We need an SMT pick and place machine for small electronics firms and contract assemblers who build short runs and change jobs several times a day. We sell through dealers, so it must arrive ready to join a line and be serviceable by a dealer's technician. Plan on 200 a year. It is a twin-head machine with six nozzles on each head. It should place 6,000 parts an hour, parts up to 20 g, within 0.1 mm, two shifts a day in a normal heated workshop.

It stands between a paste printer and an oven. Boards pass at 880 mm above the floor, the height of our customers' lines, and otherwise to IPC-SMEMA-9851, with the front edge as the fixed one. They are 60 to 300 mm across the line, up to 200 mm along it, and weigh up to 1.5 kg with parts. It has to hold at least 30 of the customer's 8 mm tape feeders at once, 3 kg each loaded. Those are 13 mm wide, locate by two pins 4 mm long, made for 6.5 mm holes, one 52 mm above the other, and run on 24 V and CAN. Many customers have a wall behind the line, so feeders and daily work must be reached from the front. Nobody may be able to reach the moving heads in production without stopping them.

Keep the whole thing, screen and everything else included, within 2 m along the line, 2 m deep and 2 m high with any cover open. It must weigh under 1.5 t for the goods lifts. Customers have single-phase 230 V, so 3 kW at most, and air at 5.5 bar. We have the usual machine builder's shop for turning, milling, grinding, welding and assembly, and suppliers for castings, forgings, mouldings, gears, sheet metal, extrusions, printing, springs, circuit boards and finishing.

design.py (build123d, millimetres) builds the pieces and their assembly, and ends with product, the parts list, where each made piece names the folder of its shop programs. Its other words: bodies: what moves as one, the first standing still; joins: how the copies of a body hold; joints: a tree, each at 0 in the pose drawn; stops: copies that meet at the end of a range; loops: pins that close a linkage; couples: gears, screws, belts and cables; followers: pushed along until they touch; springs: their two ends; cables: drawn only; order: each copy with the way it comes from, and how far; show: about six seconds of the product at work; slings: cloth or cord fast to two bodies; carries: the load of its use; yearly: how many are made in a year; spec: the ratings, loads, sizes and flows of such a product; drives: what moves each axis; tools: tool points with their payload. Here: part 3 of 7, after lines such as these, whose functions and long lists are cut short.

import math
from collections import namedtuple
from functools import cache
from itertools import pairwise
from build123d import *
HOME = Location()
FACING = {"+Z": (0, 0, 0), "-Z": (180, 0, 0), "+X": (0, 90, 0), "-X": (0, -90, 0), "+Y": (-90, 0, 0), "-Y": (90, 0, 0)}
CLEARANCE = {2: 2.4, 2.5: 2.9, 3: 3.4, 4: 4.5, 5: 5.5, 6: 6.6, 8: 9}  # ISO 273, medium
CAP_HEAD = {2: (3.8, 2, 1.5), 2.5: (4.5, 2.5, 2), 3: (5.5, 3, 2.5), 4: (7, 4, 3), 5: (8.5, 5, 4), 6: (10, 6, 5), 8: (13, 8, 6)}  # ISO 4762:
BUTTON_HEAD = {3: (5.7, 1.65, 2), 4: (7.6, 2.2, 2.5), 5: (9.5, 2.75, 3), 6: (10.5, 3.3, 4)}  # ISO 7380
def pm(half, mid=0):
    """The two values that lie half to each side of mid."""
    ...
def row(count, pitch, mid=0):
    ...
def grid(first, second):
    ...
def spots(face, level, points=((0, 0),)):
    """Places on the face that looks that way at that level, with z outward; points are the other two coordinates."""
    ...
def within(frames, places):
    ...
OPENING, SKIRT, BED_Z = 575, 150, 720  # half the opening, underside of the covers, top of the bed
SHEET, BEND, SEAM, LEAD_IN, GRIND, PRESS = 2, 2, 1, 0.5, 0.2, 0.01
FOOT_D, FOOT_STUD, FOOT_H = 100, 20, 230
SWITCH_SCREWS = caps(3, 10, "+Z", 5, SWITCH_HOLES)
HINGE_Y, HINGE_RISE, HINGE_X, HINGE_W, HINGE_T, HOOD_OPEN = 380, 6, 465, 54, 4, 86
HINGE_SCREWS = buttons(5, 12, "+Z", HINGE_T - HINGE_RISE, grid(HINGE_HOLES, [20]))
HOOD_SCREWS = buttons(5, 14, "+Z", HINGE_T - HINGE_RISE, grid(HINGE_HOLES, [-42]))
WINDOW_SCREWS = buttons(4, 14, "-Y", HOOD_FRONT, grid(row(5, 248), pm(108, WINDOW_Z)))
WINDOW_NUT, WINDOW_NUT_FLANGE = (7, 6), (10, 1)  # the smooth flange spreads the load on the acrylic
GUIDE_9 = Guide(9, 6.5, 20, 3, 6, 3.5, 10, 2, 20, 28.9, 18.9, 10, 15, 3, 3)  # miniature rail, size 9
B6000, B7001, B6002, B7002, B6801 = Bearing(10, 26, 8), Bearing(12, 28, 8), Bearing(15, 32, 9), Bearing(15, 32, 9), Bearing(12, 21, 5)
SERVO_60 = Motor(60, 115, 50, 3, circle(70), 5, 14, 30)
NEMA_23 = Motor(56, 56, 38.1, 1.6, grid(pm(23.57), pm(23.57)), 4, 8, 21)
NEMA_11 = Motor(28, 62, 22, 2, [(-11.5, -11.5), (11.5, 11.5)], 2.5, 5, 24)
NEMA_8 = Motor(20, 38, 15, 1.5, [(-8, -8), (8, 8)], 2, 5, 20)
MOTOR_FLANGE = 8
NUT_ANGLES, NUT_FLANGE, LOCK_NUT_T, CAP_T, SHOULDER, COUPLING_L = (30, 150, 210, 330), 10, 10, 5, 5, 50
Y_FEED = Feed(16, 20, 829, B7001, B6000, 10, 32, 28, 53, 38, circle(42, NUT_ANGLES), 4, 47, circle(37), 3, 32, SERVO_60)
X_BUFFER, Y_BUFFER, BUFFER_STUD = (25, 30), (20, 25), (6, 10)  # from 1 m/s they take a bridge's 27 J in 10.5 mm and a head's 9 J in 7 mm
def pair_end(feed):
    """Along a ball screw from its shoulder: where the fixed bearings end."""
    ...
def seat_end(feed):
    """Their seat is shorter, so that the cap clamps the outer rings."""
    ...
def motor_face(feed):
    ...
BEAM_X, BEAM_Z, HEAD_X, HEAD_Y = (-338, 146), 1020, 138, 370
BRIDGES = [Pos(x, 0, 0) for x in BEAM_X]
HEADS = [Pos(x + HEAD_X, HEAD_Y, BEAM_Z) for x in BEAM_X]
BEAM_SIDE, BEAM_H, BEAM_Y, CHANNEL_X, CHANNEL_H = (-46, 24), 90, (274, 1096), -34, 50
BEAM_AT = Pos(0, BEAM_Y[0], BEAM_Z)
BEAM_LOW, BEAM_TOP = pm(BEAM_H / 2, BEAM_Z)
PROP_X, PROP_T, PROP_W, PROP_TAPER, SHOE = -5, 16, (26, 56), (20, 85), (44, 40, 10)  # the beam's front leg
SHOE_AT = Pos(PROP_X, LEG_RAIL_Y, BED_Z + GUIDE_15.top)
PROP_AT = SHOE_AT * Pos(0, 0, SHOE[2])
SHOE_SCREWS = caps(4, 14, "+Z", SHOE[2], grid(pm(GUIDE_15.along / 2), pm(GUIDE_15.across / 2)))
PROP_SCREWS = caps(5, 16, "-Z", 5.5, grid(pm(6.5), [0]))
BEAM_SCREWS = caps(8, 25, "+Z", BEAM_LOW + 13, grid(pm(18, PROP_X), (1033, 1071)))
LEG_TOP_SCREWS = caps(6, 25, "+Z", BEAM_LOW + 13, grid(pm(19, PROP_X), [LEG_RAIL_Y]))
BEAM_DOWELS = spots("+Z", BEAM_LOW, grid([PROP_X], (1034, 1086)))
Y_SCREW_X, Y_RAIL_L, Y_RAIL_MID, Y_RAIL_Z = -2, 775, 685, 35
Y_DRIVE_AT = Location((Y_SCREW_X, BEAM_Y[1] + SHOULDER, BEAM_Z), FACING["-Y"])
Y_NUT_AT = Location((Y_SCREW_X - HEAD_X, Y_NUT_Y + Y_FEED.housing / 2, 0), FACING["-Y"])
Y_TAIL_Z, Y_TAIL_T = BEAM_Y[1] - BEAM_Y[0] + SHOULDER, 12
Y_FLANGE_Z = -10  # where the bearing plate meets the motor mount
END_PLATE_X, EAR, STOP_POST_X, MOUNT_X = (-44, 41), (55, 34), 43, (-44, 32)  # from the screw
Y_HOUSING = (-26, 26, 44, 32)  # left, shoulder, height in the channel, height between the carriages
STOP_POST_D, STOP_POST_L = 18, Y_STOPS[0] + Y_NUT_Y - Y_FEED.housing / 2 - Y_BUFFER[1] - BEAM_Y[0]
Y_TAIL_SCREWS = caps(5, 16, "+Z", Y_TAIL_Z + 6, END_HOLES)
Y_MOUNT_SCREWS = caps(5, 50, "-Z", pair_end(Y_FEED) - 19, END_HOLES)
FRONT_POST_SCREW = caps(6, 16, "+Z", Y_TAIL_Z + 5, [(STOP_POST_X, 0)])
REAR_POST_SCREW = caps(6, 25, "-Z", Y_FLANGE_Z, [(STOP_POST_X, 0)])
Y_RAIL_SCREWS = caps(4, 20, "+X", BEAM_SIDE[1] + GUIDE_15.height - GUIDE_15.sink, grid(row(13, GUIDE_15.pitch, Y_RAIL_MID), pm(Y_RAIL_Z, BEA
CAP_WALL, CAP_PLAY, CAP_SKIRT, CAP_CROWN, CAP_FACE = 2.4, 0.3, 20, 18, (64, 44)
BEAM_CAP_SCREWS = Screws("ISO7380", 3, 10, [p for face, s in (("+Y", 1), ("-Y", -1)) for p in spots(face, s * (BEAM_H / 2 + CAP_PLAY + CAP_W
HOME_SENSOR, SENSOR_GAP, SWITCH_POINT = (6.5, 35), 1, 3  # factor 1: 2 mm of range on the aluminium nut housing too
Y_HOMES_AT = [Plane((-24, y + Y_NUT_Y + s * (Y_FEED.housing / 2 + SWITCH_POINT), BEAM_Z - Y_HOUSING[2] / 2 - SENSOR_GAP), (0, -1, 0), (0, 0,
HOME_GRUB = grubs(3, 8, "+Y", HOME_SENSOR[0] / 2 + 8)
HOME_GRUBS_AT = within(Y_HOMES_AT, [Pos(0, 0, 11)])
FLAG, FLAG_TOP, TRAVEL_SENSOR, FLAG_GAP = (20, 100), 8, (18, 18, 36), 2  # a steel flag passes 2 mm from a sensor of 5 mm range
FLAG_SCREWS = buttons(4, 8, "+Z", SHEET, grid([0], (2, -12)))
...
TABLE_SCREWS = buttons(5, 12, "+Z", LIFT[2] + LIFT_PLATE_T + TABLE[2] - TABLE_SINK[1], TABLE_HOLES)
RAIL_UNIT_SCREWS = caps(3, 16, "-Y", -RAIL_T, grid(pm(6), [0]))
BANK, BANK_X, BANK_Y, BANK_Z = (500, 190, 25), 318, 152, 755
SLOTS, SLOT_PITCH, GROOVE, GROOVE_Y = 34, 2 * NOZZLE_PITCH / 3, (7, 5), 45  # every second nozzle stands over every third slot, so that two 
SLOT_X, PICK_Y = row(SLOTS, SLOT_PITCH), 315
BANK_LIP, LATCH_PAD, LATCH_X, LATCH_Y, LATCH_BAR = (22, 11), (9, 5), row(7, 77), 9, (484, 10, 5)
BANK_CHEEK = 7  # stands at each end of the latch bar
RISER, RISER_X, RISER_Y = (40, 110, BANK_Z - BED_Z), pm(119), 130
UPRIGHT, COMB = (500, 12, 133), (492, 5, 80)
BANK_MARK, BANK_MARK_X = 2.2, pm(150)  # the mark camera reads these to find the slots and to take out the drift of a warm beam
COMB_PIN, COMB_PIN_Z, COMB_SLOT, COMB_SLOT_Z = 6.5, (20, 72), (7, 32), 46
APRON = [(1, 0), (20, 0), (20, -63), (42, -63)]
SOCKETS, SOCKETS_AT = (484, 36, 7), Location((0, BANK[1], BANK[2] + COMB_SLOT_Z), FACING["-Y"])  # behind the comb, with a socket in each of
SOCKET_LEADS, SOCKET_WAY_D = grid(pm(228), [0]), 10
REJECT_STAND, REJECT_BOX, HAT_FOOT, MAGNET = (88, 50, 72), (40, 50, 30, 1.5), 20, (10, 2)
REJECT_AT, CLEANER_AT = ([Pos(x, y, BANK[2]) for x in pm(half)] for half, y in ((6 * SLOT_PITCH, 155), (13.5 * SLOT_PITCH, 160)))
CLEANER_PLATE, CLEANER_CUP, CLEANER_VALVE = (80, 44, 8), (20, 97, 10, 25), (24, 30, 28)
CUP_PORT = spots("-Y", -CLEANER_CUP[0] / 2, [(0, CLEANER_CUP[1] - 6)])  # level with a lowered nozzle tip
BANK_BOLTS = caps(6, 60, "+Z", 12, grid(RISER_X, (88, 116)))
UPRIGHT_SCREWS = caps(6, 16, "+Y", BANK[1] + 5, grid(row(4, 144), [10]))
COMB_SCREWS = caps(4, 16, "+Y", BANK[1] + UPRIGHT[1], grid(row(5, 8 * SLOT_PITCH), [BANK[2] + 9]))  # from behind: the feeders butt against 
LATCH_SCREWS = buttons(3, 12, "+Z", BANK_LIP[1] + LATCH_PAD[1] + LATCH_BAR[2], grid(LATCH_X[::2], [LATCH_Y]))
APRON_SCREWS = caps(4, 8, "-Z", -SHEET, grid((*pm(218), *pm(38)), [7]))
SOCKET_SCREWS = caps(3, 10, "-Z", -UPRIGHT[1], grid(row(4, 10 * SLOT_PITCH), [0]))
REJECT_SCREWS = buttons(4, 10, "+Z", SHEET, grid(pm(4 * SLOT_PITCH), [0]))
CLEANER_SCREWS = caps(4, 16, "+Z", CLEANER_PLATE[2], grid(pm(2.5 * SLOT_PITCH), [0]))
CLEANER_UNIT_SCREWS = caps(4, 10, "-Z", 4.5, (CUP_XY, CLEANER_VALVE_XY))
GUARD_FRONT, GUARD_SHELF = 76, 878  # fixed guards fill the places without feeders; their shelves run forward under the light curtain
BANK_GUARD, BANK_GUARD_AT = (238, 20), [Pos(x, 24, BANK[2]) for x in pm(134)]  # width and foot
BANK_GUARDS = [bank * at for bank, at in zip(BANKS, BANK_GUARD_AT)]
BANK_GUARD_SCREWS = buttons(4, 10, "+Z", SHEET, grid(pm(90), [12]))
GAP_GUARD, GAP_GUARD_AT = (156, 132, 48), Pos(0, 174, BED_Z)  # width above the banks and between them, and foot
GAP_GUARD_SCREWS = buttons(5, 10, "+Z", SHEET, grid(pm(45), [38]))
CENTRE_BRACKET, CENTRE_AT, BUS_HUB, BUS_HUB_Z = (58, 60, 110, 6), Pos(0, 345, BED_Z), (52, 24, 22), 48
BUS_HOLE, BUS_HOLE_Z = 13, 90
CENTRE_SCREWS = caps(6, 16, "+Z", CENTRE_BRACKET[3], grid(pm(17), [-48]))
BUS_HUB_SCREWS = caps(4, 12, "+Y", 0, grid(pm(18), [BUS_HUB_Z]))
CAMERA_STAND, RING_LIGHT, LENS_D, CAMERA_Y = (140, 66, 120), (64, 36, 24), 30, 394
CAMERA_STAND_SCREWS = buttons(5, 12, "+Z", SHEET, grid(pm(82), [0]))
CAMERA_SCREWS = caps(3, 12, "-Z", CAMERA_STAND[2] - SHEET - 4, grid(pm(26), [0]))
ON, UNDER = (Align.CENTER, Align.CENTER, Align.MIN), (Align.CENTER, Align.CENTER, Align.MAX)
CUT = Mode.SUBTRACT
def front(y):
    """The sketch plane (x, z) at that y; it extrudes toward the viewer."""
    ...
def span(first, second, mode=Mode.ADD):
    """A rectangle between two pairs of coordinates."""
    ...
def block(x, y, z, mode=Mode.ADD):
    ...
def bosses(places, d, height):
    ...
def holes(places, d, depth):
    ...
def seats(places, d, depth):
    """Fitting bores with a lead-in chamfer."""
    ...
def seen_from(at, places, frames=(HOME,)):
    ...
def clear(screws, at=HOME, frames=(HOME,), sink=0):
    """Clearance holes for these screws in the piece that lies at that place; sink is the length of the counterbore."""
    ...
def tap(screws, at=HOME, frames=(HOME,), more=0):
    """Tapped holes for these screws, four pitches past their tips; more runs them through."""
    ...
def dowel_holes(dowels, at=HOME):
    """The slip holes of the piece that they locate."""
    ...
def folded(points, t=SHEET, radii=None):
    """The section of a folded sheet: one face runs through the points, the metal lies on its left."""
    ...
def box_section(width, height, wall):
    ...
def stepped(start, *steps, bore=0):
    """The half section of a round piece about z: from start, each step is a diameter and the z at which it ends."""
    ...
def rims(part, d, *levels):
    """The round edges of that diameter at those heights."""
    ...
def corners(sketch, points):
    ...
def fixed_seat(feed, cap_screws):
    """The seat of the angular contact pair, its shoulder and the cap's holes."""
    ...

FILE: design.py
def make_x_chain_plate():
    with BuildPart() as plate:
        with BuildSketch():
            RectangleRounded(*X_CHAIN_PLATE[:2], 4)
        extrude(amount=X_CHAIN_PLATE[2])
        clear(X_CHAIN_PLATE_SCREWS, X_CHAIN_PLATE_AT)
        tap(X_CHAIN_SCREWS, BRIDGES[0] * X_CHAIN_PLATE_AT, X_CHAINS_AT)
    return plate.part


def make_beam_leg():
    height = BEAM_LOW - PROP_AT.position.Z
    side = [(PROP_W[0] / 2, 0), (PROP_W[0] / 2, height - PROP_TAPER[1]), (PROP_W[1] / 2, height - PROP_TAPER[0]), (PROP_W[1] / 2, height)]
    with BuildPart() as leg:
        with BuildSketch(Plane.XZ) as outline:
            Polygon(*side, *[(-x, z) for x, z in reversed(side)], align=None)
            fillet(corners(outline, grid(pm(side[1][0]), [side[1][1]])), 30)
        extrude(amount=PROP_T / 2, both=True)
        tap(LEG_TOP_SCREWS, PROP_AT)
        tap(PROP_SCREWS, PROP_AT, [SHOE_AT])
    return leg.part


def make_leg_shoe():
    with BuildPart() as shoe:
        with BuildSketch():
            RectangleRounded(*SHOE[:2], 3)
        extrude(amount=SHOE[2])
        clear(SHOE_SCREWS)
        clear(PROP_SCREWS, sink=SHOE[2])
    return shoe.part


def beam_section():
    with BuildSketch() as section:
        span(BEAM_SIDE, pm(BEAM_H / 2))
        span((CHANNEL_X, BEAM_SIDE[1]), pm(CHANNEL_H / 2), CUT)
        chamfer(corners(section, grid([CHANNEL_X], pm(CHANNEL_H / 2))), 3)
    return section.sketch


def make_y_beam():
    with BuildPart() as beam:
        extrude(Plane.XZ * beam_section(), BEAM_Y[0] - BEAM_Y[1])
        tap(Y_RAIL_SCREWS, BEAM_AT)
        tap(Y_TAIL_SCREWS, BEAM_AT, [Y_DRIVE_AT])
        tap(Y_MOUNT_SCREWS, BEAM_AT, [Y_DRIVE_AT])
        tap(Y_CHAIN_SCREWS, BEAM_AT, [Y_CHAIN_AT])
        holes(seen_from(BEAM_AT, spots("+Z", HOME_SENSOR[1]), Y_HOMES_AT), HOME_SENSOR[0] + 0.1, HOME_SENSOR[1])
        holes(seen_from(BEAM_AT, spots("-Y", 0), HOME_GRUBS_AT), HOME_GRUB.d, -BEAM_SIDE[0])
        dowel_holes(BEAM_DOWELS, BEAM_AT)
        for screws in (BEAM_SCREWS, LEG_TOP_SCREWS):
            clear(screws, BEAM_AT, sink=BEAM_H)  # the driver reaches them through the upper flange
    return beam.part


def end_plate_outline():
    with BuildSketch() as outline:
        span(END_PLATE_X, pm(BEAM_H / 2))
        span((0, EAR[0]), pm(EAR[1] / 2))
        fillet(corners(outline, grid(END_PLATE_X[1:], pm(EAR[1] / 2))), 6)
        fillet(corners(outline, grid(END_PLATE_X, pm(BEAM_H / 2)) + grid(EAR[:1], pm(EAR[1] / 2))), 3)
    return outline.sketch


def make_y_tail_plate():
    at = Pos(0, 0, Y_TAIL_Z)
    with BuildPart() as plate:
        extrude(end_plate_outline(), Y_TAIL_T)
        seats(spots("-Z", 0), Y_FEED.tail.outer, Y_TAIL_T)
        clear(Y_TAIL_SCREWS, at, sink=Y_TAIL_T)
        clear(FRONT_POST_SCREW, at, sink=Y_TAIL_T)
        tap(BEAM_CAP_SCREWS, at)
    return plate.part


def make_y_bearing_plate():
    with BuildPart() as plate:
        extrude(Plane.XY.offset(SHOULDER) * end_plate_outline(), Y_FLANGE_Z - SHOULDER)
        bosses(spots("-Z", Y_FLANGE_Z), SERVO_60.pilot - BOND, Y_FLANGE_Z - seat_end(Y_FEED))  # its spigot shares one bore with the servo's
        fixed_seat(Y_FEED, Y_CAP_SCREWS)
        clear(Y_MOUNT_SCREWS)
        clear(REAR_POST_SCREW)
    return plate.part


def make_y_motor_mount():
    at, length = Pos(0, 0, motor_face(Y_FEED)), Y_FLANGE_Z - motor_face(Y_FEED)
    with BuildPart() as mount:
        with BuildSketch() as outline:
            span(MOUNT_X, pm(BEAM_H / 2))
            fillet(outline.vertices(), 3)
        extrude(amount=length)
        seats(spots("-Z", 0) + spots("+Z", length), SERVO_60.pilot, length)  # one bore lines up servo and screw
        holes(spots("+X", MOUNT_X[1], grid([5 - Y_FEED.coupling / 2], pm(18, SERVO_60.reach))), 11, MOUNT_X[1])  # for the key to the coupling
        clear(Y_MOUNT_SCREWS, at, sink=length)
        tap(Y_MOTOR_SCREWS, at)
    return mount.part


def make_y_nut_housing():
    left, shoulder, height, neck = Y_HOUSING
    with BuildPart() as housing:
        with BuildSketch() as outline:
            span((left, shoulder - 2), pm(height / 2))
            span((0, HEAD_X + CARRIAGE_X[0] - Y_SCREW_X), pm(neck / 2))
            fillet(corners(outline, grid([shoulder - 2], pm(neck / 2))), 5.5)
        extrude(amount=Y_FEED.housing)
        seats(spots("-Z", 0), Y_FEED.nut, Y_FEED.housing)
        tap(Y_NUT_SCREWS)
        tap(Y_HOUSING_SCREWS, Y_NUT_AT)
    return housing.part


def make_stop_post():
    with BuildPart() as post:
        revolve(stepped(0, (STOP_POST_D, STOP_POST_L)))
        chamfer(rims(post, STOP_POST_D, 0, STOP_POST_L), LEAD_IN)
        holes(spots("-Z", 0) + spots("+Z", STOP_POST_L), BUFFER_STUD[0], BUFFER_STUD[1] + 5)
    return post.part


def make_beam_cap():
    inside = (END_PLATE_X[1] - END_PLATE_X[0] + 2 * CAP_PLAY, BEAM_H + 2 * CAP_PLAY)
    with BuildPart() as cap:
        for wall, mode in ((CAP_WALL, Mode.ADD), (0, CUT)):
            for z, (w, h) in ((0, inside), (CAP_SKIRT + wall / 2, inside), (CAP_SKIRT + CAP_CROWN + wall - CAP_WALL, [v - 2 * CAP_WALL for v in CAP_FACE])):
                with BuildSketch(Plane.XY.offset(z)), Locations((sum(END_PLATE_X) / 2, 0)):
                    Rectangle(w + 2 * wall, h + 2 * wall)
            loft(ruled=True, mode=mode)
        block((0, EAR[0]), pm(EAR[1] / 2 + 7), (0, Y_TAIL_T + SEAM), CUT)
        for side in (-1, 1):  # pads under the screws
            block(pm(5), (side * BEAM_H / 2, side * (BEAM_H / 2 + CAP_WALL)), (0, Y_TAIL_T))
        clear(BEAM_CAP_SCREWS, Pos(0, 0, Y_TAIL_Z))
    return cap.part


# ---------------------------------------------------------------- made pieces: head


def make_carriage_plate():
    with BuildPart() as plate:
        with BuildSketch(Plane.YZ.offset(CARRIAGE_X[0])) as outline:
            span(CARRIAGE_Y, CARRIAGE_Z)
            fillet(outline.vertices(), 4)
            for y, z, w, h in CARRIAGE_WINDOWS:
                with Locations((y, z)):
                    RectangleRounded(w, h, 10, mode=CUT)
        extrude(amount=CARRIAGE_X[1] - CARRIAGE_X[0])
        for screws in (CARRIAGE_SCREWS, Y_HOUSING_SCREWS, HEAD_SCREWS):
            clear(screws)
        tap(HEAD_COVER_SCREWS, more=4)
        tap(CHAIN_ARM_SCREWS)
        tap(MARK_CAMERA_SCREWS)
        tap(SWITCH_SCREWS, frames=JUNCTION_AT, more=4)
        holes(within([HEAD_BOARD_AT], spots("+Z", 0, BOARD_HOLES)), 3, 10)
        holes(within(HEAD_DOWELS, [Pos(0, 0, 8)]), HEAD_DOWEL_D - 2 * PRESS, 10)
    return plate.part


def make_head_plate():
    thickness = PLATE_Y[1] - PLATE_Y[0]
    with BuildPart() as plate:
        with BuildSketch(front(PLATE_Y[1])):
            span(PLATE_X, PLATE_Z)
        extrude(amount=thickness)
        with Locations(*within(STATIONS, [Pos(GUIDE_9.width / 2, PLATE_Y[0], Z_RAIL_MID)])):
            block((0, Z_RAIL_RIB[0]), (-Z_RAIL_RIB[1], 0), pm(Z_RAIL_L / 2))
        seats(within(Z_DRIVES, spots("-Z", -thickness)), NEMA_11.pilot, thickness)
        holes(within(Z_DRIVES, spots("+Z", 0, [(0, -Z_BELT_SPAN)])), 4.2, thickness)  # the M3 idler studs shift in these to tension the belts
        clear(Z_MOTOR_SCREWS, frames=Z_DRIVES, sink=thickness)
        tap(Z_RAIL_SCREWS, frames=STATIONS, more=thickness)
        tap(GUIDE_BLOCK_SCREWS)
        tap(DRIVER_SCREWS, frames=DRIVERS_AT)
        holes(within(GUIDE_DOWELS, [Pos(0, 0, thickness)]), HEAD_DOWEL_D - 2 * PRESS, thickness)
        clear(CHEEK_SCREWS)
        tap(HEAD_SCREWS)
        tap(HEAD_COVER_SCREWS)
        holes(within(HEAD_DOWELS, [Pos(0, 0, 18)]), HEAD_DOWEL_D + 2 * PRESS, 10)
    return plate.part


def make_guide_block():
    with BuildPart() as guide:
        with BuildSketch(Plane.XY.offset(GUIDE_BLOCK_Z[0])) as outline:
            span(pm(GUIDE_BLOCK_W / 2), GUIDE_BLOCK_Y)
            chamfer(outline.vertices().group_by(Axis.Y)[0], 3)
        extrude(amount=GUIDE_BLOCK_Z[1] - GUIDE_BLOCK_Z[0])
        below, above = (spots(face, z, grid(STATION_X, [0])) for face, z in zip(("-Z", "+Z"), GUIDE_BLOCK_Z))
        seats(below, BUSH[1] + BUSH_FLOAT, BUSH[2])
        holes(below, SPINDLE_D + 0.5, BUSH[2] + BUSH_WEB)
        holes(above, BUSH[1], GUIDE_BLOCK_Z[1] - SPRING_SEAT_Z)
        clear(GUIDE_BLOCK_SCREWS, sink=5)
        holes(within(GUIDE_DOWELS, [Pos(0, 0, 18)]), HEAD_DOWEL_D + 2 * PRESS, 10)
    return guide.part


def make_slider():
    with BuildPart() as slider:
        with BuildSketch(front(SLIDER_Y[1])) as outline:
            span(pm(SLIDER_W / 2), (GUIDE_BLOCK_Z[1] + Z_TRAVEL, SLIDER_TOP))  # its lower end stops on the guide block
            span(TAIL_X, (SLIDER_TOP, CLAMP_Z[1]))
            fillet(corners(outline, grid(TAIL_X, [SLIDER_TOP])), 3.5)
        extrude(amount=SLIDER_Y[1] - SLIDER_Y[0])
        block(pm(SLIDER_W / 2), (SHELF_FRONT, SLIDER_Y[0]), SHELF_Z)  # shelf of the rotation motor
        block((TAIL_X[0], PULLEY_D / 2 - BELT_TOOTH + BELT_SQUEEZE), (SLIDER_Y[1], CLAMP_Y), CLAMP_Z)  # jaw inside the belt
        block(pm(SLIDER_W / 2), (SLIDER_Y[0], SLIDER_SCREWS.places[0].position.Y), pm(9, Z_BLOCK_Z), CUT)  # room for the screw heads
        seats(spots("+Z", SHELF_Z[1]), NEMA_8.pilot, SHELF_Z[1] - SHELF_Z[0])  # NEMA 8 pilot
        clear(R_MOTOR_SCREWS)
        clear(SLIDER_SCREWS)
        tap(CLAMP_SCREW, more=2)
    return slider.part


def make_belt_clamp():
    with BuildPart() as clamp:
        with BuildSketch(Plane.YZ):
            span((-1, CLAMP_Y - SLIDER_Y[0]), (0, CLAMP_Z[1] - CLAMP_Z[0]))
        extrude(amount=CLAMP_T)
        clear(CLAMP_SCREW, Pos(TAIL_X[1], SLIDER_Y[0], CLAMP_Z[0]))
    return clamp.part


def make_spindle():
    with BuildPart() as spindle:
        revolve(stepped(0, (SPINDLE_GROUND, SPINDLE_L), bore=SPINDLE_BORE))
        chamfer(rims(spindle, SPINDLE_GROUND, 0, SPINDLE_L), LEAD_IN)
        holes(spots("+Z", SPINDLE_L), NEMA_8.shaft + BOND, 13)
        holes(spots("-Z", 0), HOLDER_STUD[0], HOLDER_STUD[1] + 4)
    return spindle.part


def make_nozzle_holder():
    thread, stud = HOLDER_STUD
    with BuildPart() as holder:
        revolve(stepped(0, (HOLDER_D, HOLDER_L), (thread - 1.1, HOLDER_L + 1.6), (thread, HOLDER_L + stud), bore=AIR_WAY))
        chamfer(rims(holder, HOLDER_D, 0) + rims(holder, thread, HOLDER_L + stud), LEAD_IN)
        holes(spots("-Z", 0), NOZZLE_SHANK[0], NOZZLE_SHANK[1] + 2)
        holes(spots("-Y", -HOLDER_D / 2, [(0, BALL_Z)]), 3, HOLDER_D / 2)  # ball plunger
        holes(spots("+X", HOLDER_D / 2, [KEY_PIN_AT]), KEY_PIN[0] - 2 * PRESS, HOLDER_D)
    return holder.part


def make_return_spring():
    with BuildPart() as spring:
        revolve(stepped(0, (SPRING_D, SPRING_L), bore=SPRING_D - 2 * SPRING_WIRE))
    return spring.part


def make_head_cheek():
    at = Pos(CHEEK_X[1], 0, CHEEK_Z[0])
    height = CHEEK_Z[1] - CHEEK_Z[0]
    with BuildPart() as cheek:
        with BuildSketch(Plane.YZ):
            span(CHEEK_Y, (0, height))
            with Locations((sum(CHEEK_Y) / 2, height / 2)):
                RectangleRounded(*CHEEK_WINDOW, 8, mode=CUT)
        extrude(amount=CHEEK_T / 2, both=True)
        for screws in (CHEEK_SCREWS, MANIFOLD_SCREWS, TIE_BAR_SCREWS):
            tap(screws, at)
    return cheek.part

def make_manifold():
    length, _, height = MANIFOLD
    with BuildPart() as manifold:
        Box(*MANIFOLD, align=ON)
        ends = spots("-X", -length / 2, [(0, height / 2)]) + spots("+X", length / 2, [(0, height / 2)])
        holes(ends, GALLERY_D, length / 2)
        holes(ends, 8, 10)
        holes(spots("+Z", height, grid(STATION_X, [0])), AIR_WAY, height / 2)  # from the gallery to each valve
        holes(spots("+Z", height, grid(STATION_X, pm(PORT_Y))), AIR_WAY, height)  # from each valve to its ejector and its release tube
        holes(spots("-Z", 0, grid(STATION_X, [-PORT_Y])), 3, 6)
        holes(spots("-Z", 0, grid(STATION_X, [PORT_Y])), 5, 8)
        tap(VALVE_SCREW, MANIFOLD_AT, STATIONS)
        clear(MANIFOLD_SCREWS, MANIFOLD_AT)
    return manifold.part


def make_tie_bar():
    at = Pos(0, CHEEK_Y[0], TIE_BAR_Z)
    with BuildPart() as bar:
        with BuildSketch(Plane.XZ):
            RectangleRounded(TIE_BAR[0] + 4, TIE_BAR[2], 2)
        extrude(amount=TIE_BAR[1])
        clear(TIE_BAR_SCREWS, at)
        clear(FILTER_SCREWS, at)
    return bar.part


def make_head_cover():
    (left, right), (near, far), relief = COVER_X, COVER_Y_SPAN, 3 * SHEET
    across = [(right, COVER_LOW[1] - COVER_TOP), (right, 0), (left, 0), (left, COVER_LOW[0] - COVER_TOP)]
    with BuildPart() as cover:
        extrude(front(far) * folded(across), far - near - relief, dir=(0, -1, 0))
        extrude(Plane.YZ.offset(left + relief) * folded([(far, 0), (near, 0), (near, COVER_BROW - COVER_TOP)]), right - left - 2 * relief, dir=(1, 0, 0))
        with BuildSketch(front(near)), Locations((0, BROW_SLOT_Z - COVER_TOP)):  # the valve leads pass here
            SlotOverall(*BROW_SLOT)
        extrude(amount=-SHEET, mode=CUT)
        clear(HEAD_COVER_SCREWS, Pos(0, 0, COVER_TOP))
    return cover.part


def make_chain_arm():
    with BuildPart() as arm:
        extrude(Plane.XZ * folded([(x - SHEET, z) for x, z in CHAIN_ARM]), CHAIN_ARM_W / 2, both=True)
        clear(CHAIN_ARM_SCREWS, CHAIN_ARM_AT, sink=50)  # the driver reaches them through the riser
        clear(Y_CHAIN_SCREWS, HEADS[0] * CHAIN_ARM_AT, [BRIDGES[0] * Y_CHAIN_AT])
    return arm.part


def make_valve_board():
    with BuildPart() as board:
        Box(*BOARD, align=ON)
        holes(spots("+Z", BOARD[2], BOARD_HOLES), 3.2, BOARD[2])
    return board.part


# ---------------------------------------------------------------- made pieces: conveyor


def belt_holes(at, face, level):
    """What both conveyor rails carry: pulley bearings, idler studs, belt strips, lips and clamp blades."""
    seats(seen_from(at, spots(face, level, DRIVE_XZ)), PULLEY_SEAT, RAIL_T)
    holes(seen_from(at, spots(face, level, IDLER_XZ)), 4, RAIL_T)
    clear(STRIP_SCREWS, at, LANE_SIDES)
    tap(LIP_SCREWS, at, LANE_SIDES)
    holes(seen_from(at, BLADE_POSTS, LANE_SIDES), 5, RAIL_T)


def lead_ins(at, side):
    """Flares both ends of a rail's guiding face."""
    length, width, height = RAIL_LEAD_IN
    with BuildSketch(at.inverse() * side * Pos(0, 0, RAIL_TOP)) as flares:
        for s in (-1, 1):
            Polygon((s * LANE_L / 2, 0), (s * (LANE_L / 2 - length), 0), (s * LANE_L / 2, -width), align=None)
    extrude(flares.sketch, height, dir=(0, 0, -1), mode=CUT)


def make_front_conveyor_rail():
    with BuildPart() as rail:
        with BuildSketch(Plane.YZ):
            span((-RAIL_T, 0), (0, RAIL_TOP - BED_Z))
            span((-RAIL_T, ANGLE_FOOT - RAIL_T), (0, RAIL_T))
        extrude(amount=LANE_L / 2, both=True)
        lead_ins(FRONT_RAIL_AT, LANE_SIDES[0])
        belt_holes(FRONT_RAIL_AT, "+Y", LANE_Y)
        seats(seen_from(FRONT_RAIL_AT, spots("+Y", LANE_Y, LEAD_XZ)), BUSH[1], RAIL_T)
        clear(ROD_SCREWS, FRONT_RAIL_AT)
        clear(LANE_BOLTS, FRONT_RAIL_AT)
        clear(RAIL_UNIT_SCREWS, FRONT_RAIL_AT, STOPPERS_AT + SENSORS_AT)
    return rail.part


def make_rear_conveyor_rail():
    with BuildPart() as rail:
        with BuildSketch(Plane.YZ):
            span((0, RAIL_T), (-REAR_RAIL_H, 0))
        extrude(amount=LANE_L / 2, both=True)
        lead_ins(REAR_RAIL_AT, LANE_SIDES[1])
        belt_holes(REAR_RAIL_AT, "-Y", LANE_Y + LANE_W)
        tap(WIDTH_BLOCK_SCREWS, REAR_RAIL_AT, WIDTH_BLOCKS_AT)
    return rail.part


def make_conveyor_back():
    with BuildPart() as back:
        with BuildSketch(Plane.YZ):
            span((0, RAIL_T), (0, BACK_H))
            span((0, ANGLE_FOOT), (0, RAIL_T))
        extrude(amount=LANE_L / 2, both=True)
        holes(seen_from(BACK_AT, spots("-Z", 0), LANE_MOTORS), 38.5, RAIL_T)  # NEMA 23 pilot
        seats(seen_from(BACK_AT, spots("+Y", BACK_Y + RAIL_T, LEAD_XZ[1:])), BUSH[1], RAIL_T)
        tap(LANE_MOTOR_SCREWS, BACK_AT, LANE_MOTORS, more=4)
        clear(ROD_SCREWS, BACK_AT)
        clear(TENSIONER_SCREW, BACK_AT)
        clear(LANE_BOLTS, BACK_AT)
    return back.part


def make_belt_strip(stage=0):
    with BuildPart() as strip:
        Box(STAGE_SPAN[stage] - 2 * STRIP[0], *STRIP[1:])
        tap(STRIP_SCREWS, Pos(STAGE_X[stage], STRIP[1] / 2, STRIP_Z))
    return strip.part


def make_middle_strip():
    return make_belt_strip(1)


def make_clamp_blade():  # lifts the edge of the board against the lip
    slot = BLADE_POST_D + 0.3
    with BuildPart() as blade:
        with BuildSketch(Plane.XZ) as outline:
            span(pm(LIP[0] / 2), (-BLADE_BAND, 0))
            span(pm(TABLE[1] / 2), (-PIN[1], 0))
            fillet(outline.vertices(), 2)
            with Locations(*grid(BLADE_POST_X, [BLADE_POST_Z - BLADE_TOP - BLADE_STROKE / 2])):
                SlotOverall(BLADE_POST_D + BLADE_STROKE, slot, rotation=90, mode=CUT)
        extrude(amount=-BLADE_T)
    return blade.part


def make_blade_spacer():
    return make_round(0, BLADE_SPACER, bore=BLADE_POST_D + 0.2)


def make_link_tensioner():  # an eccentric that is turned down onto the belt
    d, length, throw = TENSIONER
    with BuildPart() as eccentric:
        Cylinder(d / 2, length, align=ON)
        holes(spots("-Z", 0, [(0, -throw)]), TENSIONER_SCREW.d, length)
    return eccentric.part


def make_clamp_lip():
    with BuildPart() as lip:
        with BuildSketch() as outline:
            span(pm(LIP[0] / 2), (-RAIL_T, LIP[1] - RAIL_T))
            chamfer(outline.vertices().group_by(Axis.Y)[-1], 3)
        extrude(amount=SHEET)
        clear(LIP_SCREWS, Pos(WORK_X[1], 0, RAIL_TOP))
    return lip.part


def make_belt_pulley():
    hub = B6801.bore + PRESS
    with BuildPart() as pulley:
        revolve(stepped(-HUB_L, (hub, -B6801.width - CLIP_GROOVE[1]), (CLIP_GROOVE[0], -B6801.width), (hub, 0), *zip((B6801.bore + 2, WHEEL_D, WHEEL_D + WHEEL_RIM), WHEEL_Y)))
        chamfer(rims(pulley, hub, -HUB_L), LEAD_IN)
        with BuildSketch():
            RegularPolygon(HEX / 2 + 0.05, 6, major_radius=False)
        extrude(amount=RAIL_T, both=True, mode=CUT)
    return pulley.part


def make_hex_shaft():
    with BuildPart() as shaft:
        with BuildSketch():
            RegularPolygon(HEX / 2, 6, major_radius=False)
        extrude(amount=HEX_Y[1] - HEX_Y[0])
    return shaft.part


def make_width_block():
    top = RAIL_TOP - REAR_RAIL_H - WIDTH_Z
    with BuildPart() as slide:
        with BuildSketch(Plane.XZ):
            span(pm(WIDTH_BLOCK[0] / 2), (top - WIDTH_BLOCK[2], top))
        extrude(amount=-WIDTH_BLOCK[1])
        seats(spots("-Y", 0, grid(pm(WIDTH_BORES), [0])), WIDTH_BORE + BOND, WIDTH_BLOCK[1])
        clear(WIDTH_BLOCK_SCREWS)
        tap(FLAG_SCREWS, frames=[WIDTH_FLAG_AT])
    return slide.part


def make_support_table():
    with BuildPart() as table:
        with BuildSketch():
            RectangleRounded(*TABLE[:2], 6)
        extrude(amount=TABLE[2])
        holes(spots("+Z", TABLE[2], PIN_XY + SPARE_PIN_XY), 5, TABLE[2])
        clear(TABLE_SCREWS, TABLE_AT)
        holes(spots("+Z", TABLE[2], TABLE_HOLES), *TABLE_SINK)
    return table.part


# ---------------------------------------------------------------- made pieces: feeder banks and cameras


def make_feeder_base():
    width, depth, height = BANK
    with BuildPart() as base:
        block(pm(width / 2), (0, depth), (0, height))
        with BuildSketch(Plane.XY.offset(BANK_LIP[1])):
            RectangleRounded(width - 2 * BANK_CHEEK, 2 * BANK_LIP[0], 3.5)
        extrude(amount=height, mode=CUT)
        bosses(spots("+Z", BANK_LIP[1], grid(LATCH_X, [LATCH_Y])), *LATCH_PAD)
        with BuildSketch(Plane.XY.offset(height)), Locations(*grid(SLOT_X, [depth])):
            SlotOverall(2 * (depth - GROOVE_Y), GROOVE[0], rotation=90)
        extrude(amount=-GROOVE[1], mode=CUT)
        clear(BANK_BOLTS, sink=height)
        for screws in (UPRIGHT_SCREWS, LATCH_SCREWS):
            tap(screws)
        tap(APRON_SCREWS, more=4)
        tap(REJECT_SCREWS, frames=REJECT_AT)
        tap(CLEANER_SCREWS, frames=CLEANER_AT)
        tap(BANK_GUARD_SCREWS, frames=BANK_GUARD_AT)
    return base.part


def make_feeder_riser():
    with BuildPart() as riser:
        Box(*RISER, align=UNDER)
        clear(BANK_BOLTS, Pos(RISER_X[1], RISER_Y, 0))
    return riser.part


def make_feeder_upright():
    at = Pos(0, BANK[1], 0)
    with BuildPart() as upright:
        with BuildSketch(Plane.XZ) as outline:
            span(pm(UPRIGHT[0] / 2), (0, UPRIGHT[2]))
            fillet(outline.vertices().group_by(Axis.Y)[-1], 3)
        extrude(amount=-UPRIGHT[1])
        with BuildSketch(at.inverse() * SOCKETS_AT):
            RectangleRounded(SOCKETS[0] + 2 * SEAM, SOCKETS[1] + 2 * SEAM, 6)
        extrude(amount=-SOCKETS[2], mode=CUT)
        holes(seen_from(at, spots("+Z", 0, SOCKET_LEADS), [SOCKETS_AT]), SOCKET_WAY_D, UPRIGHT[1])
        holes(spots("+Z", UPRIGHT[2], grid(BANK_MARK_X, [UPRIGHT[1] / 2])), BANK_MARK, 3)
        clear(UPRIGHT_SCREWS, at, sink=UPRIGHT[1])
        clear(COMB_SCREWS, at)
        clear(SOCKET_SCREWS, at, [SOCKETS_AT])
    return upright.part


def make_feeder_comb():
    with BuildPart() as comb:
        with BuildSketch(Plane.XZ):
            span(pm(COMB[0] / 2), (0, COMB[2]))
            with Locations(*grid(SLOT_X, COMB_PIN_Z)):
                Circle(COMB_PIN / 2, mode=CUT)
            with Locations(*grid(SLOT_X, [COMB_SLOT_Z])):
                SlotOverall(COMB_SLOT[1], COMB_SLOT[0], rotation=90, mode=CUT)
        extrude(amount=COMB[1])
        tap(COMB_SCREWS, Pos(0, BANK[1], BANK[2]))
    return comb.part


def make_latch_bar():
    with BuildPart() as bar:
        Box(*LATCH_BAR, align=ON)
        clear(LATCH_SCREWS, Pos(0, LATCH_Y, BANK_LIP[1] + LATCH_PAD[1]))
    return bar.part


def make_feeder_apron():
    with BuildPart() as apron:
        extrude(Plane.YZ * folded(APRON[::-1]), BANK[0] / 2, both=True)
        clear(APRON_SCREWS)
    return apron.part


def guard_section(at, foot):
    """Shelf, riser and foot of a guard that stands at that place."""
    front_edge, shelf = GUARD_FRONT - at.position.Y, GUARD_SHELF - at.position.Z
    return Plane.YZ * folded([(front_edge, shelf), (0, shelf), (0, 0), (foot, 0)])


def make_bank_guard():
    width, foot = BANK_GUARD
    with BuildPart() as guard:
        extrude(guard_section(BANK_GUARDS[0], foot), width / 2, both=True)
        clear(BANK_GUARD_SCREWS)
    return guard.part


def make_gap_guard():
    width, neck, foot = GAP_GUARD
    with BuildPart() as guard:
        extrude(guard_section(GAP_GUARD_AT, foot), width / 2, both=True)
        for side in (-1, 1):  # its lower part passes between the banks
            block((side * neck / 2, side * (width / 2 + 1)), (-1, foot + 1), (-1, BANK_Z + BANK[2] + SHEET - BED_Z), CUT)
        clear(GAP_GUARD_SCREWS)
    return guard.part


def hat_section(width, height):
    side = [(width / 2 + HAT_FOOT, SHEET), (width / 2, SHEET), (width / 2, height)]
    return Plane.XZ * folded(side + [(-x, z) for x, z in reversed(side)])


def make_reject_stand():
    width, depth, height = REJECT_STAND
    with BuildPart() as stand:
        extrude(hat_section(width, height), depth / 2, both=True)
        holes(spots("+Z", height, grid(pm(width / 4), [0])), MAGNET[0] + 0.2, SHEET)
        clear(REJECT_SCREWS)
    return stand.part


def make_reject_box():
    width, depth, height, t = REJECT_BOX
    with BuildPart() as box:
        extrude(box_section(width, depth, t), height - t)
    return box.part


def make_box_floor():
    width, depth, _, t = REJECT_BOX
    with BuildPart() as floor:
        with BuildSketch():
            RectangleRounded(width, depth, 2 * t)
        extrude(amount=t)
    return floor.part


def make_cleaner_plate():
    with BuildPart() as plate:
        with BuildSketch():
            RectangleRounded(*CLEANER_PLATE[:2], 3)
        extrude(amount=CLEANER_PLATE[2])
        clear(CLEANER_SCREWS)
        clear(CLEANER_UNIT_SCREWS, sink=CLEANER_PLATE[2])
    return plate.part


def make_cleaner_cup():
    outer, height, bore, depth = CLEANER_CUP
    with BuildPart() as cup:
        revolve(stepped(0, (outer, height)))
        chamfer(rims(cup, outer, 0, height), LEAD_IN)
        holes(spots("+Z", height), bore, depth)
        holes(spots("-Z", 0), CLEANER_UNIT_SCREWS.d, 10)
        holes(CUP_PORT, 5, outer / 2)
    return cup.part


def make_centre_bracket():
    width, foot, height, t = CENTRE_BRACKET
    with BuildPart() as bracket:
        with BuildSketch(Plane.YZ):
            span((-t, 0), (0, height))
            span((-foot, 0), (0, t))
        extrude(amount=width / 2, both=True)
        holes(spots("+Y", 0, [(0, BUS_HOLE_Z)]), BUS_HOLE, t)  # the bus cable
        clear(CENTRE_SCREWS)
        clear(BUS_HUB_SCREWS)
    return bracket.part


def make_camera_stand():
    width, depth, height = CAMERA_STAND
    with BuildPart() as stand:
        extrude(hat_section(width, height), depth / 2, both=True)
        holes(spots("+Z", height), LENS_D + 1, SHEET)
        clear(CAMERA_STAND_SCREWS)
        clear(CAMERA_SCREWS)
    return stand.part


# ---------------------------------------------------------------- bought pieces, to their catalogue sizes: fasteners


def hexagon(across, z0, z1, mode=Mode.ADD):
    with BuildSketch(Plane.XY.offset(z0)) as section:
        RegularPolygon(across / 2, 6, major_radius=False)
    extrude(section.sketch, z1 - z0, mode=mode)


@cache
def screw(standard, d, length):
    with BuildPart() as part:
        Cylinder(d / 2, length, align=UNDER)
        if standard == "ISO4026":
            hexagon(d / 2, -length / 2, 0, CUT)
        else:
            across, high, key = (CAP_HEAD if standard == "ISO4762" else BUTTON_HEAD)[d]
            Cylinder(across / 2, high, align=ON)
            chamfer(rims(part, across, high), high * (0.1 if standard == "ISO4762" else 0.75))
            hexagon(key, 0.45 * high, high, CUT)
    return part.part


def make_screw(screws):
    return screw(*screws[:3])


def make_nut(d, across, height):
    with BuildPart() as nut:
        hexagon(across, 0, height)
        holes(spots("+Z", height), d, height)
    return nut.part


def make_window_nut():
    with BuildPart() as nut:
        hexagon(WINDOW_NUT[0], 0, WINDOW_NUT[1])
        bosses([HOME], *WINDOW_NUT_FLANGE)
        holes(spots("+Z", WINDOW_NUT[1]), WINDOW_SCREWS.d, WINDOW_NUT[1])
    return nut.part


def make_round(start, *steps, bore=0):
    """A plain round part: bush, sleeve, pin, stud or ring."""
    with BuildPart() as part:
        revolve(stepped(start, *steps, bore=bore))
    return part.part


def make_buffer(size):
    return make_round(-BUFFER_STUD[1], (BUFFER_STUD[0], 0), size)


def make_standoff():
    with BuildPart() as standoff:
        hexagon(5.5, 0, STANDOFF_L)
        bosses(spots("-Z", 0), 3, 6)
        holes(spots("+Z", STANDOFF_L), 3, 6)
    return standoff.part


def make_shoulder_screw(d, length, screw_d):
    across, high, key = {6: (10, 4.5, 3), 8: (13, 5.5, 4)}[d]
    with BuildPart() as pivot:
        revolve(stepped(-9, (screw_d, 0), (d - 0.02, length), (across, length + high)))
        hexagon(key, length + 2, length + high, CUT)
    return pivot.part


def make_levelling_foot():
    with BuildPart() as foot:
        revolve(stepped(0, (FOOT_D, 22), (FOOT_STUD, FOOT_H)))
        chamfer(rims(foot, FOOT_D, 22), 12)
        hexagon(24, 22, 38)
    return foot.part


# ---------------------------------------------------------------- bought pieces: guides and drives


def rail_section(guide, play=0):
    w, n, h = guide.width / 2 + play, 0.37 * guide.width + play, guide.height
    side = [(w, -play), (w, 0.45 * h), (n, 0.58 * h), (n, 0.68 * h), (w, 0.8 * h), (w, h + play)]
    with BuildSketch(Plane.YZ) as section:
        Polygon(*side, *[(-y, z) for y, z in reversed(side)], align=None)
    return section.sketch


def make_profile_rail(guide, length):
    with BuildPart() as rail:
        extrude(rail_section(guide), length / 2, both=True)
        places = spots("+Z", guide.height, grid(row(length // guide.pitch + 1, guide.pitch), [0]))
        holes(places, CLEARANCE[guide.screw], guide.height)
        holes(places, guide.head, guide.sink)
    return rail.part


def carriage_holes(guide):
    return spots("+Z", guide.top, grid(pm(guide.along / 2), pm(guide.across / 2)))


def make_carriage(guide):
    with BuildPart() as carriage:
        block(pm(guide.steel / 2), pm(guide.wide / 2), (guide.gap, guide.top))
        block(pm(guide.long / 2), pm(guide.wide / 2 - 0.5), (guide.gap, guide.top - 0.5))  # end caps and wipers
        extrude(rail_section(guide, 0.05), guide.long, both=True, mode=CUT)
        holes(carriage_holes(guide), guide.thread, guide.deep)
    return carriage.part


def make_inner_ring(bearing):
    return make_round(0, (bearing.bore + 0.32 * (bearing.outer - bearing.bore), bearing.width), bore=bearing.bore)


def make_outer_ring(bearing):
    bore = bearing.bore + 0.32 * (bearing.outer - bearing.bore) + 0.1
    with BuildPart() as ring:
        revolve(stepped(0, (bearing.outer, bearing.width), bore=bore))
        holes(spots("-Z", 0) + spots("+Z", bearing.width), bearing.outer - 0.3 * (bearing.outer - bearing.bore), 0.3)  # the seals lie back
    return ring.part


def make_ball_screw(feed):
    end, tip = pair_end(feed) - 34, feed.thread + feed.tail.width + 4
    with BuildPart() as shaft:
        revolve(stepped(end, (feed.end, pair_end(feed) - 14), (feed.fixed.bore, 0), (feed.d, feed.thread), (feed.tail.bore + PRESS, tip)))
        chamfer(rims(shaft, feed.end, end) + rims(shaft, feed.tail.bore + PRESS, tip), LEAD_IN)
    return shaft.part


def make_ball_nut(feed):
    with BuildPart() as nut:
        with BuildSketch():
            Circle(feed.flange / 2)
            Rectangle(feed.flange, feed.flat, mode=Mode.INTERSECT)
        extrude(amount=-NUT_FLANGE)
        Cylinder(feed.nut / 2 - 0.01, feed.housing, align=ON)
        holes(spots("+Z", feed.housing), feed.d, feed.housing + NUT_FLANGE)
        holes(spots("+Z", 0, feed.holes), CLEARANCE[feed.bolt], NUT_FLANGE)
    return nut.part


def make_lock_nut(feed):
    return make_nut(feed.fixed.bore, feed.fixed.bore + 5, LOCK_NUT_T)


def make_coupling(feed):
    with BuildPart() as coupling:
        revolve(stepped(-COUPLING_L, (feed.coupling, -28), (feed.coupling - 8, -22), (feed.coupling, 0)))
        holes(spots("+Z", 0), feed.end, 20)
        holes(spots("-Z", -COUPLING_L), feed.motor.shaft, 27)
        holes(spots("+Y", feed.coupling / 2, grid([feed.coupling / 2 - 5], (-7, 7 - COUPLING_L))), 6, 10)  # sockets of its clamping screws
    return coupling.part


def make_flanged_motor(motor):
    """A servo or large stepper: the screws pass through its flange, and the encoder and plug sit at the back."""
    with BuildPart() as case:
        with BuildSketch() as body:
            Rectangle(motor.frame, motor.frame)
            chamfer(body.vertices(), 0.32 * motor.frame)
        extrude(amount=-motor.length)
        with BuildSketch():
            RectangleRounded(motor.frame, motor.frame, 3)
        extrude(amount=-MOTOR_FLANGE)
        Cylinder(motor.pilot / 2 - 0.015, motor.boss, align=ON)
        block((motor.frame / 2, motor.frame / 2 + 10), pm(8), (4 - motor.length, 24 - motor.length))
        holes(spots("+Z", motor.boss), motor.shaft + 0.1, motor.length - 8)
        holes(spots("+Z", 0, motor.holes), CLEARANCE[motor.screw], MOTOR_FLANGE)
    return case.part


def make_small_motor(motor, hollow=False):
    with BuildPart() as case:
        with BuildSketch() as body:
            Rectangle(motor.frame, motor.frame)
            chamfer(body.vertices(), 1.5)
        extrude(amount=-motor.length)
        Cylinder(motor.pilot / 2 - 0.015, motor.boss, align=ON)
        holes(spots("+Z", motor.boss), motor.shaft + 0.1, motor.length + (motor.boss if hollow else -8))
        holes(spots("+Z", 0, motor.holes), motor.screw, 4)
    return case.part


def make_motor_shaft(motor):
    return make_round(12 - motor.length, (motor.shaft, motor.reach))


def make_flatted_shaft(motor):
    with BuildPart() as shaft:
        add(make_motor_shaft(motor))
        block((SHAFT_FLAT, motor.shaft), pm(motor.shaft), pm(15, motor.reach), CUT)
    return shaft.part


def make_timing_pulley(d, bore, hub=6):
    # About the middle of the belt; smooth at the tips of its teeth
    with BuildPart() as pulley:
        revolve(stepped(-4.5, (d + 3.3, -3.5), (d, 3.5), (d + 3.3, 4.5 + hub), bore=bore))
        if hub:
            holes(spots("+Y", d, [(0, 7.5)]), 3, d)
    return pulley.part


def make_belt(d, centres, width, t, tooth):
    """An endless belt round two equal pulleys, at the origin and at x = centres; its free runs are as thick as over the teeth."""
    with BuildPart() as belt:
        with BuildSketch(), Locations((centres / 2, 0)):
            SlotCenterToCenter(centres, d + 2 * t)
            SlotCenterToCenter(centres, d - 2 * tooth, mode=CUT)
            with GridLocations(centres, 0, 2, 1):
                Circle(d / 2, mode=CUT)
        extrude(amount=width / 2, both=True)
    return belt.part


def make_edge_belt(stage):
    """About its pulley: over two nose idlers, and back between the two that wrap it."""
    (width, t), (x, z) = EDGE_BELT, DRIVE_XZ[stage]
    with BuildPart() as belt:
        for skin, mode in ((t, Mode.ADD), (0, CUT)):
            with BuildSketch() as loop:
                with Locations((STAGE_X[stage] - x, NOSE_Z - z)):
                    SlotCenterToCenter(STAGE_SPAN[stage], IDLER_D + 2 * skin)
                Circle(WHEEL_D / 2 + skin)
                span(pm(WHEEL_D / 2 + skin), (0, NOSE_Z - z))
                fillet(corners(loop, grid(pm(WHEEL_D / 2 + skin), [NOSE_Z - z - IDLER_D / 2 - skin])), IDLER_D / 2 + t - skin)
            extrude(amount=width / 2, both=True, mode=mode)
    return belt.part


def make_travel_sensor():
    """From the middle of the lower edge of its sensing face."""
    width, height, length = TRAVEL_SENSOR
    with BuildPart() as sensor:
        block((0, length), pm(width / 2), (0, height))
        clear(TRAVEL_SENSOR_SCREWS)
    return sensor.part


def make_cable_chain(chain):
    radius = chain.height / 2
    bend_links = round(math.pi * radius / CHAIN_LINK)
    links = [Pos(-CHAIN_LINK * (k + 0.5), 0, 0) for k in range(chain.lower // CHAIN_LINK)]
    links += [Pos(-chain.lower, 0, radius) * Rot(0, 180 * (k + 0.5) / bend_links, 0) * Pos(0, 0, -radius) for k in range(bend_links)]
    links += [Pos(CHAIN_LINK * (k + 0.5) - chain.lower, 0, chain.height) * Rot(0, 180, 0) for k in range(chain.upper // CHAIN_LINK)]
    with BuildPart() as carrier:
        for wall, mode in ((0, Mode.ADD), (CHAIN_WALL, CUT)):
            with BuildSketch(Plane.XZ), Locations((-chain.lower, radius)):
                Circle(radius - wall)
                Circle(radius - CHAIN_T + wall, mode=CUT)
                span((0, radius), pm(radius), CUT)
                span((0, chain.lower), (wall - radius, CHAIN_T - wall - radius))
                span((0, chain.upper), (radius - wall, radius - CHAIN_T + wall))
            extrude(amount=CHAIN_W / 2 - wall, both=True, mode=mode)
        with Locations(*links):  # the gaps between the crossbars
            block(pm(CHAIN_LINK / 4), pm(CHAIN_W / 2 - 4 * CHAIN_WALL), (-1, CHAIN_T + 2), CUT)
        for x, z in ((0, 0), (chain.upper - chain.lower, chain.height - CHAIN_T)):  # end brackets
            block((x, x + CHAIN_TAB), pm(CHAIN_W / 2), (z, z + CHAIN_WALL))
        clear(chain_screws(chain))
    return carrier.part


def make_lead_screw(motor=False):
    """From the front rail toward the back; the driven one runs on as the shaft of its motor."""
    d, _, journal = LEAD_SCREW
    length = BACK_Y - LANE_Y
    return make_round(-RAIL_T, (journal - RUNNING, 0.1), (d, length - 0.1), (journal - RUNNING, length + RAIL_T + (44 if motor else 0)))


def make_circlip():
    with BuildPart() as clip:
        with BuildSketch():
            Circle(7.3)
            Circle(CLIP_GROOVE[0] / 2, mode=CUT)
            span(pm(1), (0, 8), CUT)
        extrude(amount=1)
    return clip.part


def make_guide_rod():
    with BuildPart() as rod:
        Cylinder(ROD_D / 2, BACK_Y - LANE_Y, align=ON)
        holes(spots("-Z", 0) + spots("+Z", BACK_Y - LANE_Y), ROD_SCREWS.d, 17)
    return rod.part


def make_hex_coupling():
    with BuildPart() as coupling:
        Cylinder(9.5, 22, align=ON)
        hexagon(HEX, 0, 11, CUT)
        holes(spots("+Z", 22), NEMA_23.shaft, 10.5)
        block((SHAFT_FLAT, NEMA_23.shaft / 2), pm(NEMA_23.shaft / 2), (11, 22))
    return coupling.part


def make_lift_cylinder():
    with BuildPart() as body:
        Box(*LIFT, align=ON)
        Box(LIFT[0] + 34, LIFT[1], 6, align=ON)
        holes(spots("+Z", LIFT[2], grid(row(3, 28), [0])), 10.1, LIFT[2] - 5)
        clear(LIFT_SCREWS)
    return body.part


def make_lift_piston():
    with BuildPart() as piston:
        Box(*LIFT[:2], LIFT_PLATE_T, align=UNDER)
        bosses(spots("-Z", -LIFT_PLATE_T, grid(row(3, 28), [0])), 10, LIFT[2] - 8)
        holes(spots("+Z", 0, TABLE_HOLES), TABLE_SCREWS.d, 9)
    return piston.part


def make_rail_unit(size, rod=0):
    """A sensor or small cylinder that is screwed to the inside of the front rail."""
    with BuildPart() as unit:
        block(pm(size[0] / 2), (0, size[1]), pm(size[2] / 2))
        tap(RAIL_UNIT_SCREWS)
        holes(spots("+Z", size[2] / 2, [(0, 16)]), 6.1, rod or 1)
    return unit.part


# ---------------------------------------------------------------- bought pieces: head and work area


def make_air_joint():
    with BuildPart() as joint:
        revolve(stepped(0, (12, 8), (9, 20)))
        holes(spots("-Z", 0), NEMA_8.shaft + 0.1, 7)
        holes(spots("+Z", 20), AIR_WAY, 20)
    return joint.part


def make_nozzle():
    with BuildPart() as nozzle:
        revolve(stepped(-12, (7, -4), (15, -2), (9, 0), (NOZZLE_SHANK[0] - 0.02, NOZZLE_SHANK[1]), bore=AIR_WAY))
        holes(spots("-Z", -12), 3.05, 6 + CUSHION)
        with Locations((0, 0, BALL_Z - BALL_BIAS[1])):
            Torus(NOZZLE_SHANK[0] / 2 + BALL_SET + BALL_BIAS[0], BALL_GROOVE, mode=CUT)
        block(pm(NOZZLE_SHANK[0] / 2), pm(KEY_PIN[0] / 2, KEY_PIN_AT[0]), pm(NOZZLE_FLAT, NOZZLE_SHANK[1]), CUT)
    return nozzle.part


def make_ball_plunger():
    with BuildPart() as plunger:
        Cylinder(1.5, 5, align=ON)
        with Locations((0, 0, BALL_SET)):
            Sphere(BALL_R)
        hexagon(1.5, 3.5, 5, CUT)
    return plunger.part


def make_valve():
    width, depth, height = VALVE
    with BuildPart() as valve:
        Box(width, depth, 6, align=ON)
        for x in pm(width / 4):  # the vacuum coil and the release coil
            block(pm(width / 4 - 0.4, x), (-depth / 2, 4), (6, height))
        holes(spots("-Z", 0, grid([0], row(3, PORT_Y))), AIR_WAY, 4)
        block(pm(1), (PORT_Y, 0), (2, 4), CUT)
        clear(VALVE_SCREW, MANIFOLD_AT * Pos(0, 0, MANIFOLD[2]))
    return valve.part


def make_ejector():
    d, length = EJECTOR
    with BuildPart() as ejector:
        revolve(stepped(-length, (d - 4, 10 - length), (d, -14), (d - 3, 0), (5, 4.5)))
        hexagon(d - 1, -6, 0)
        holes(spots("+Z", 4.5), AIR_WAY, length + 4.5)
    return ejector.part


def make_release_nipple():
    with BuildPart() as nipple:
        revolve(stepped(-3.5, (3, 0), (4.5, 2), (2.4, 7), bore=RELEASE_JET))
        holes(spots("+Z", 7), 1.2, 9.5)
    return nipple.part


def ports(height, points):
    """Keyed sockets in the top of a unit."""
    with Locations(*spots("+Z", height, points)):
        Box(*PORT, align=UNDER, mode=CUT)
        block(pm(2), (0, PORT[1] / 2 + 1.5), (-PORT[2], 0), CUT)


def make_head_junction():
    with BuildPart() as junction:
        add(make_small_box(JUNCTION))
        ports(JUNCTION[2], JUNCTION_PORTS)
    return junction.part


def make_head_driver():
    with BuildPart() as driver:
        Box(*DRIVER, align=ON)
        ports(DRIVER[2], MOTOR_PORTS + DRIVER_PORTS)
        clear(DRIVER_SCREWS, sink=DRIVER[2])
    return driver.part


def make_filter_bank():
    with BuildPart() as bank:
        block(pm(FILTER[0] / 2), (0, FILTER[1]), pm(FILTER[2] / 2))
        holes(spots("+Z", FILTER[2] / 2, grid(STATION_X, [FILTER[1] / 2 - 2])), 4, 6)
        tap(FILTER_SCREWS, Pos(0, CHEEK_Y[0], FILTER_Z))
    return bank.part

def make_mark_camera():
    with BuildPart() as camera:
        Box(*MARK_CAMERA, align=ON)
        revolve(stepped(-50, (MARK_CAMERA[0], -38), (16, 0)))
        holes(spots("-Z", -50), 12, 6)
        clear(MARK_CAMERA_SCREWS, MARK_CAMERA_AT)
    return camera.part


def make_part_camera():
    with BuildPart() as camera:
        Box(62, 36, 4, align=UNDER)
        revolve(stepped(-30, (LENS_D, 8)))
        block(pm(14.5), pm(14.5), (-72, -30))
        holes(spots("+Z", 8), LENS_D - 6, 2)
        clear(CAMERA_SCREWS, Pos(0, 0, CAMERA_STAND[2] - SHEET))
    return camera.part


def make_ring_light():
    outer, bore, height = RING_LIGHT
    with BuildPart() as light:
        revolve(stepped(0, (outer, height), bore=bore))
        chamfer(rims(light, bore, height), 10)
        tap(CAMERA_SCREWS, Pos(0, 0, CAMERA_STAND[2]))
    return light.part


def make_feeder_sockets():
    with BuildPart() as strip:
        with BuildSketch():
            RectangleRounded(*SOCKETS[:2], 5)
        extrude(amount=-SOCKETS[2])
        with BuildSketch(), Locations(*grid(SLOT_X, [0])):
            SlotOverall(COMB_SLOT[1] - 0.6, COMB_SLOT[0] - 0.6, rotation=90)
        extrude(amount=COMB[1] - LEAD_IN)
        holes(spots("+Z", COMB[1], grid(SLOT_X, row(4, 6))), 1.6, COMB[1])  # for a feeder's pins: 24 V, 0 V and the two bus lines
        tap(SOCKET_SCREWS)
    return strip.part


def make_cleaner_valve():
    with BuildPart() as valve:
        Box(*CLEANER_VALVE, align=ON)
        bosses(spots("+Z", CLEANER_VALVE[2], grid([0], pm(8))), 9, 10)
        holes(spots("-Z", 0), CLEANER_UNIT_SCREWS.d, 9)
    return valve.part


def make_bus_hub():
    with BuildPart() as hub:
        block(pm(BUS_HUB[0] / 2), (-BUS_HUB[1], 0), pm(BUS_HUB[2] / 2))
        bosses(spots("+Z", BUS_HUB[2] / 2, [(0, -16)]), 12, 12)
        holes(spots("+Y", 0, grid(pm(18), [0])), BUS_HUB_SCREWS.d, 8)
    return hub.part


# ---------------------------------------------------------------- bought pieces: cabinet fittings


def make_hinge_leaf(moving):
    with BuildPart() as leaf:
        block(pm(HINGE_W / 2), (-52, 0) if moving else (0, 30), (-HINGE_RISE, HINGE_T - HINGE_RISE))
        Cylinder(HINGE_RISE, HINGE_W, rotation=FACING["+X"])
        if moving:
            for x in pm(HINGE_W / 2):
                block(pm(HINGE_W / 4 + 0.1, x), pm(HINGE_RISE + 1), pm(HINGE_RISE), CUT)
            with Locations(Rot(HOOD_OPEN, 0, 0)):  # the heel lands on the roof when the hood is open
                block(pm(6), (0, 17), (-HINGE_RISE, 0))
            Cylinder(2.55, HINGE_W, rotation=FACING["+X"], mode=CUT)
        else:
            block(pm(HINGE_W / 4), pm(HINGE_RISE + 1), pm(HINGE_RISE), CUT)
            block(pm(6.5), (0, 19), pm(HINGE_RISE), CUT)
            Cylinder(2.5, HINGE_W, rotation=FACING["+X"])
        clear(HOOD_SCREWS if moving else HINGE_SCREWS, Pos(HINGE_X, 0, 0))
    return leaf.part
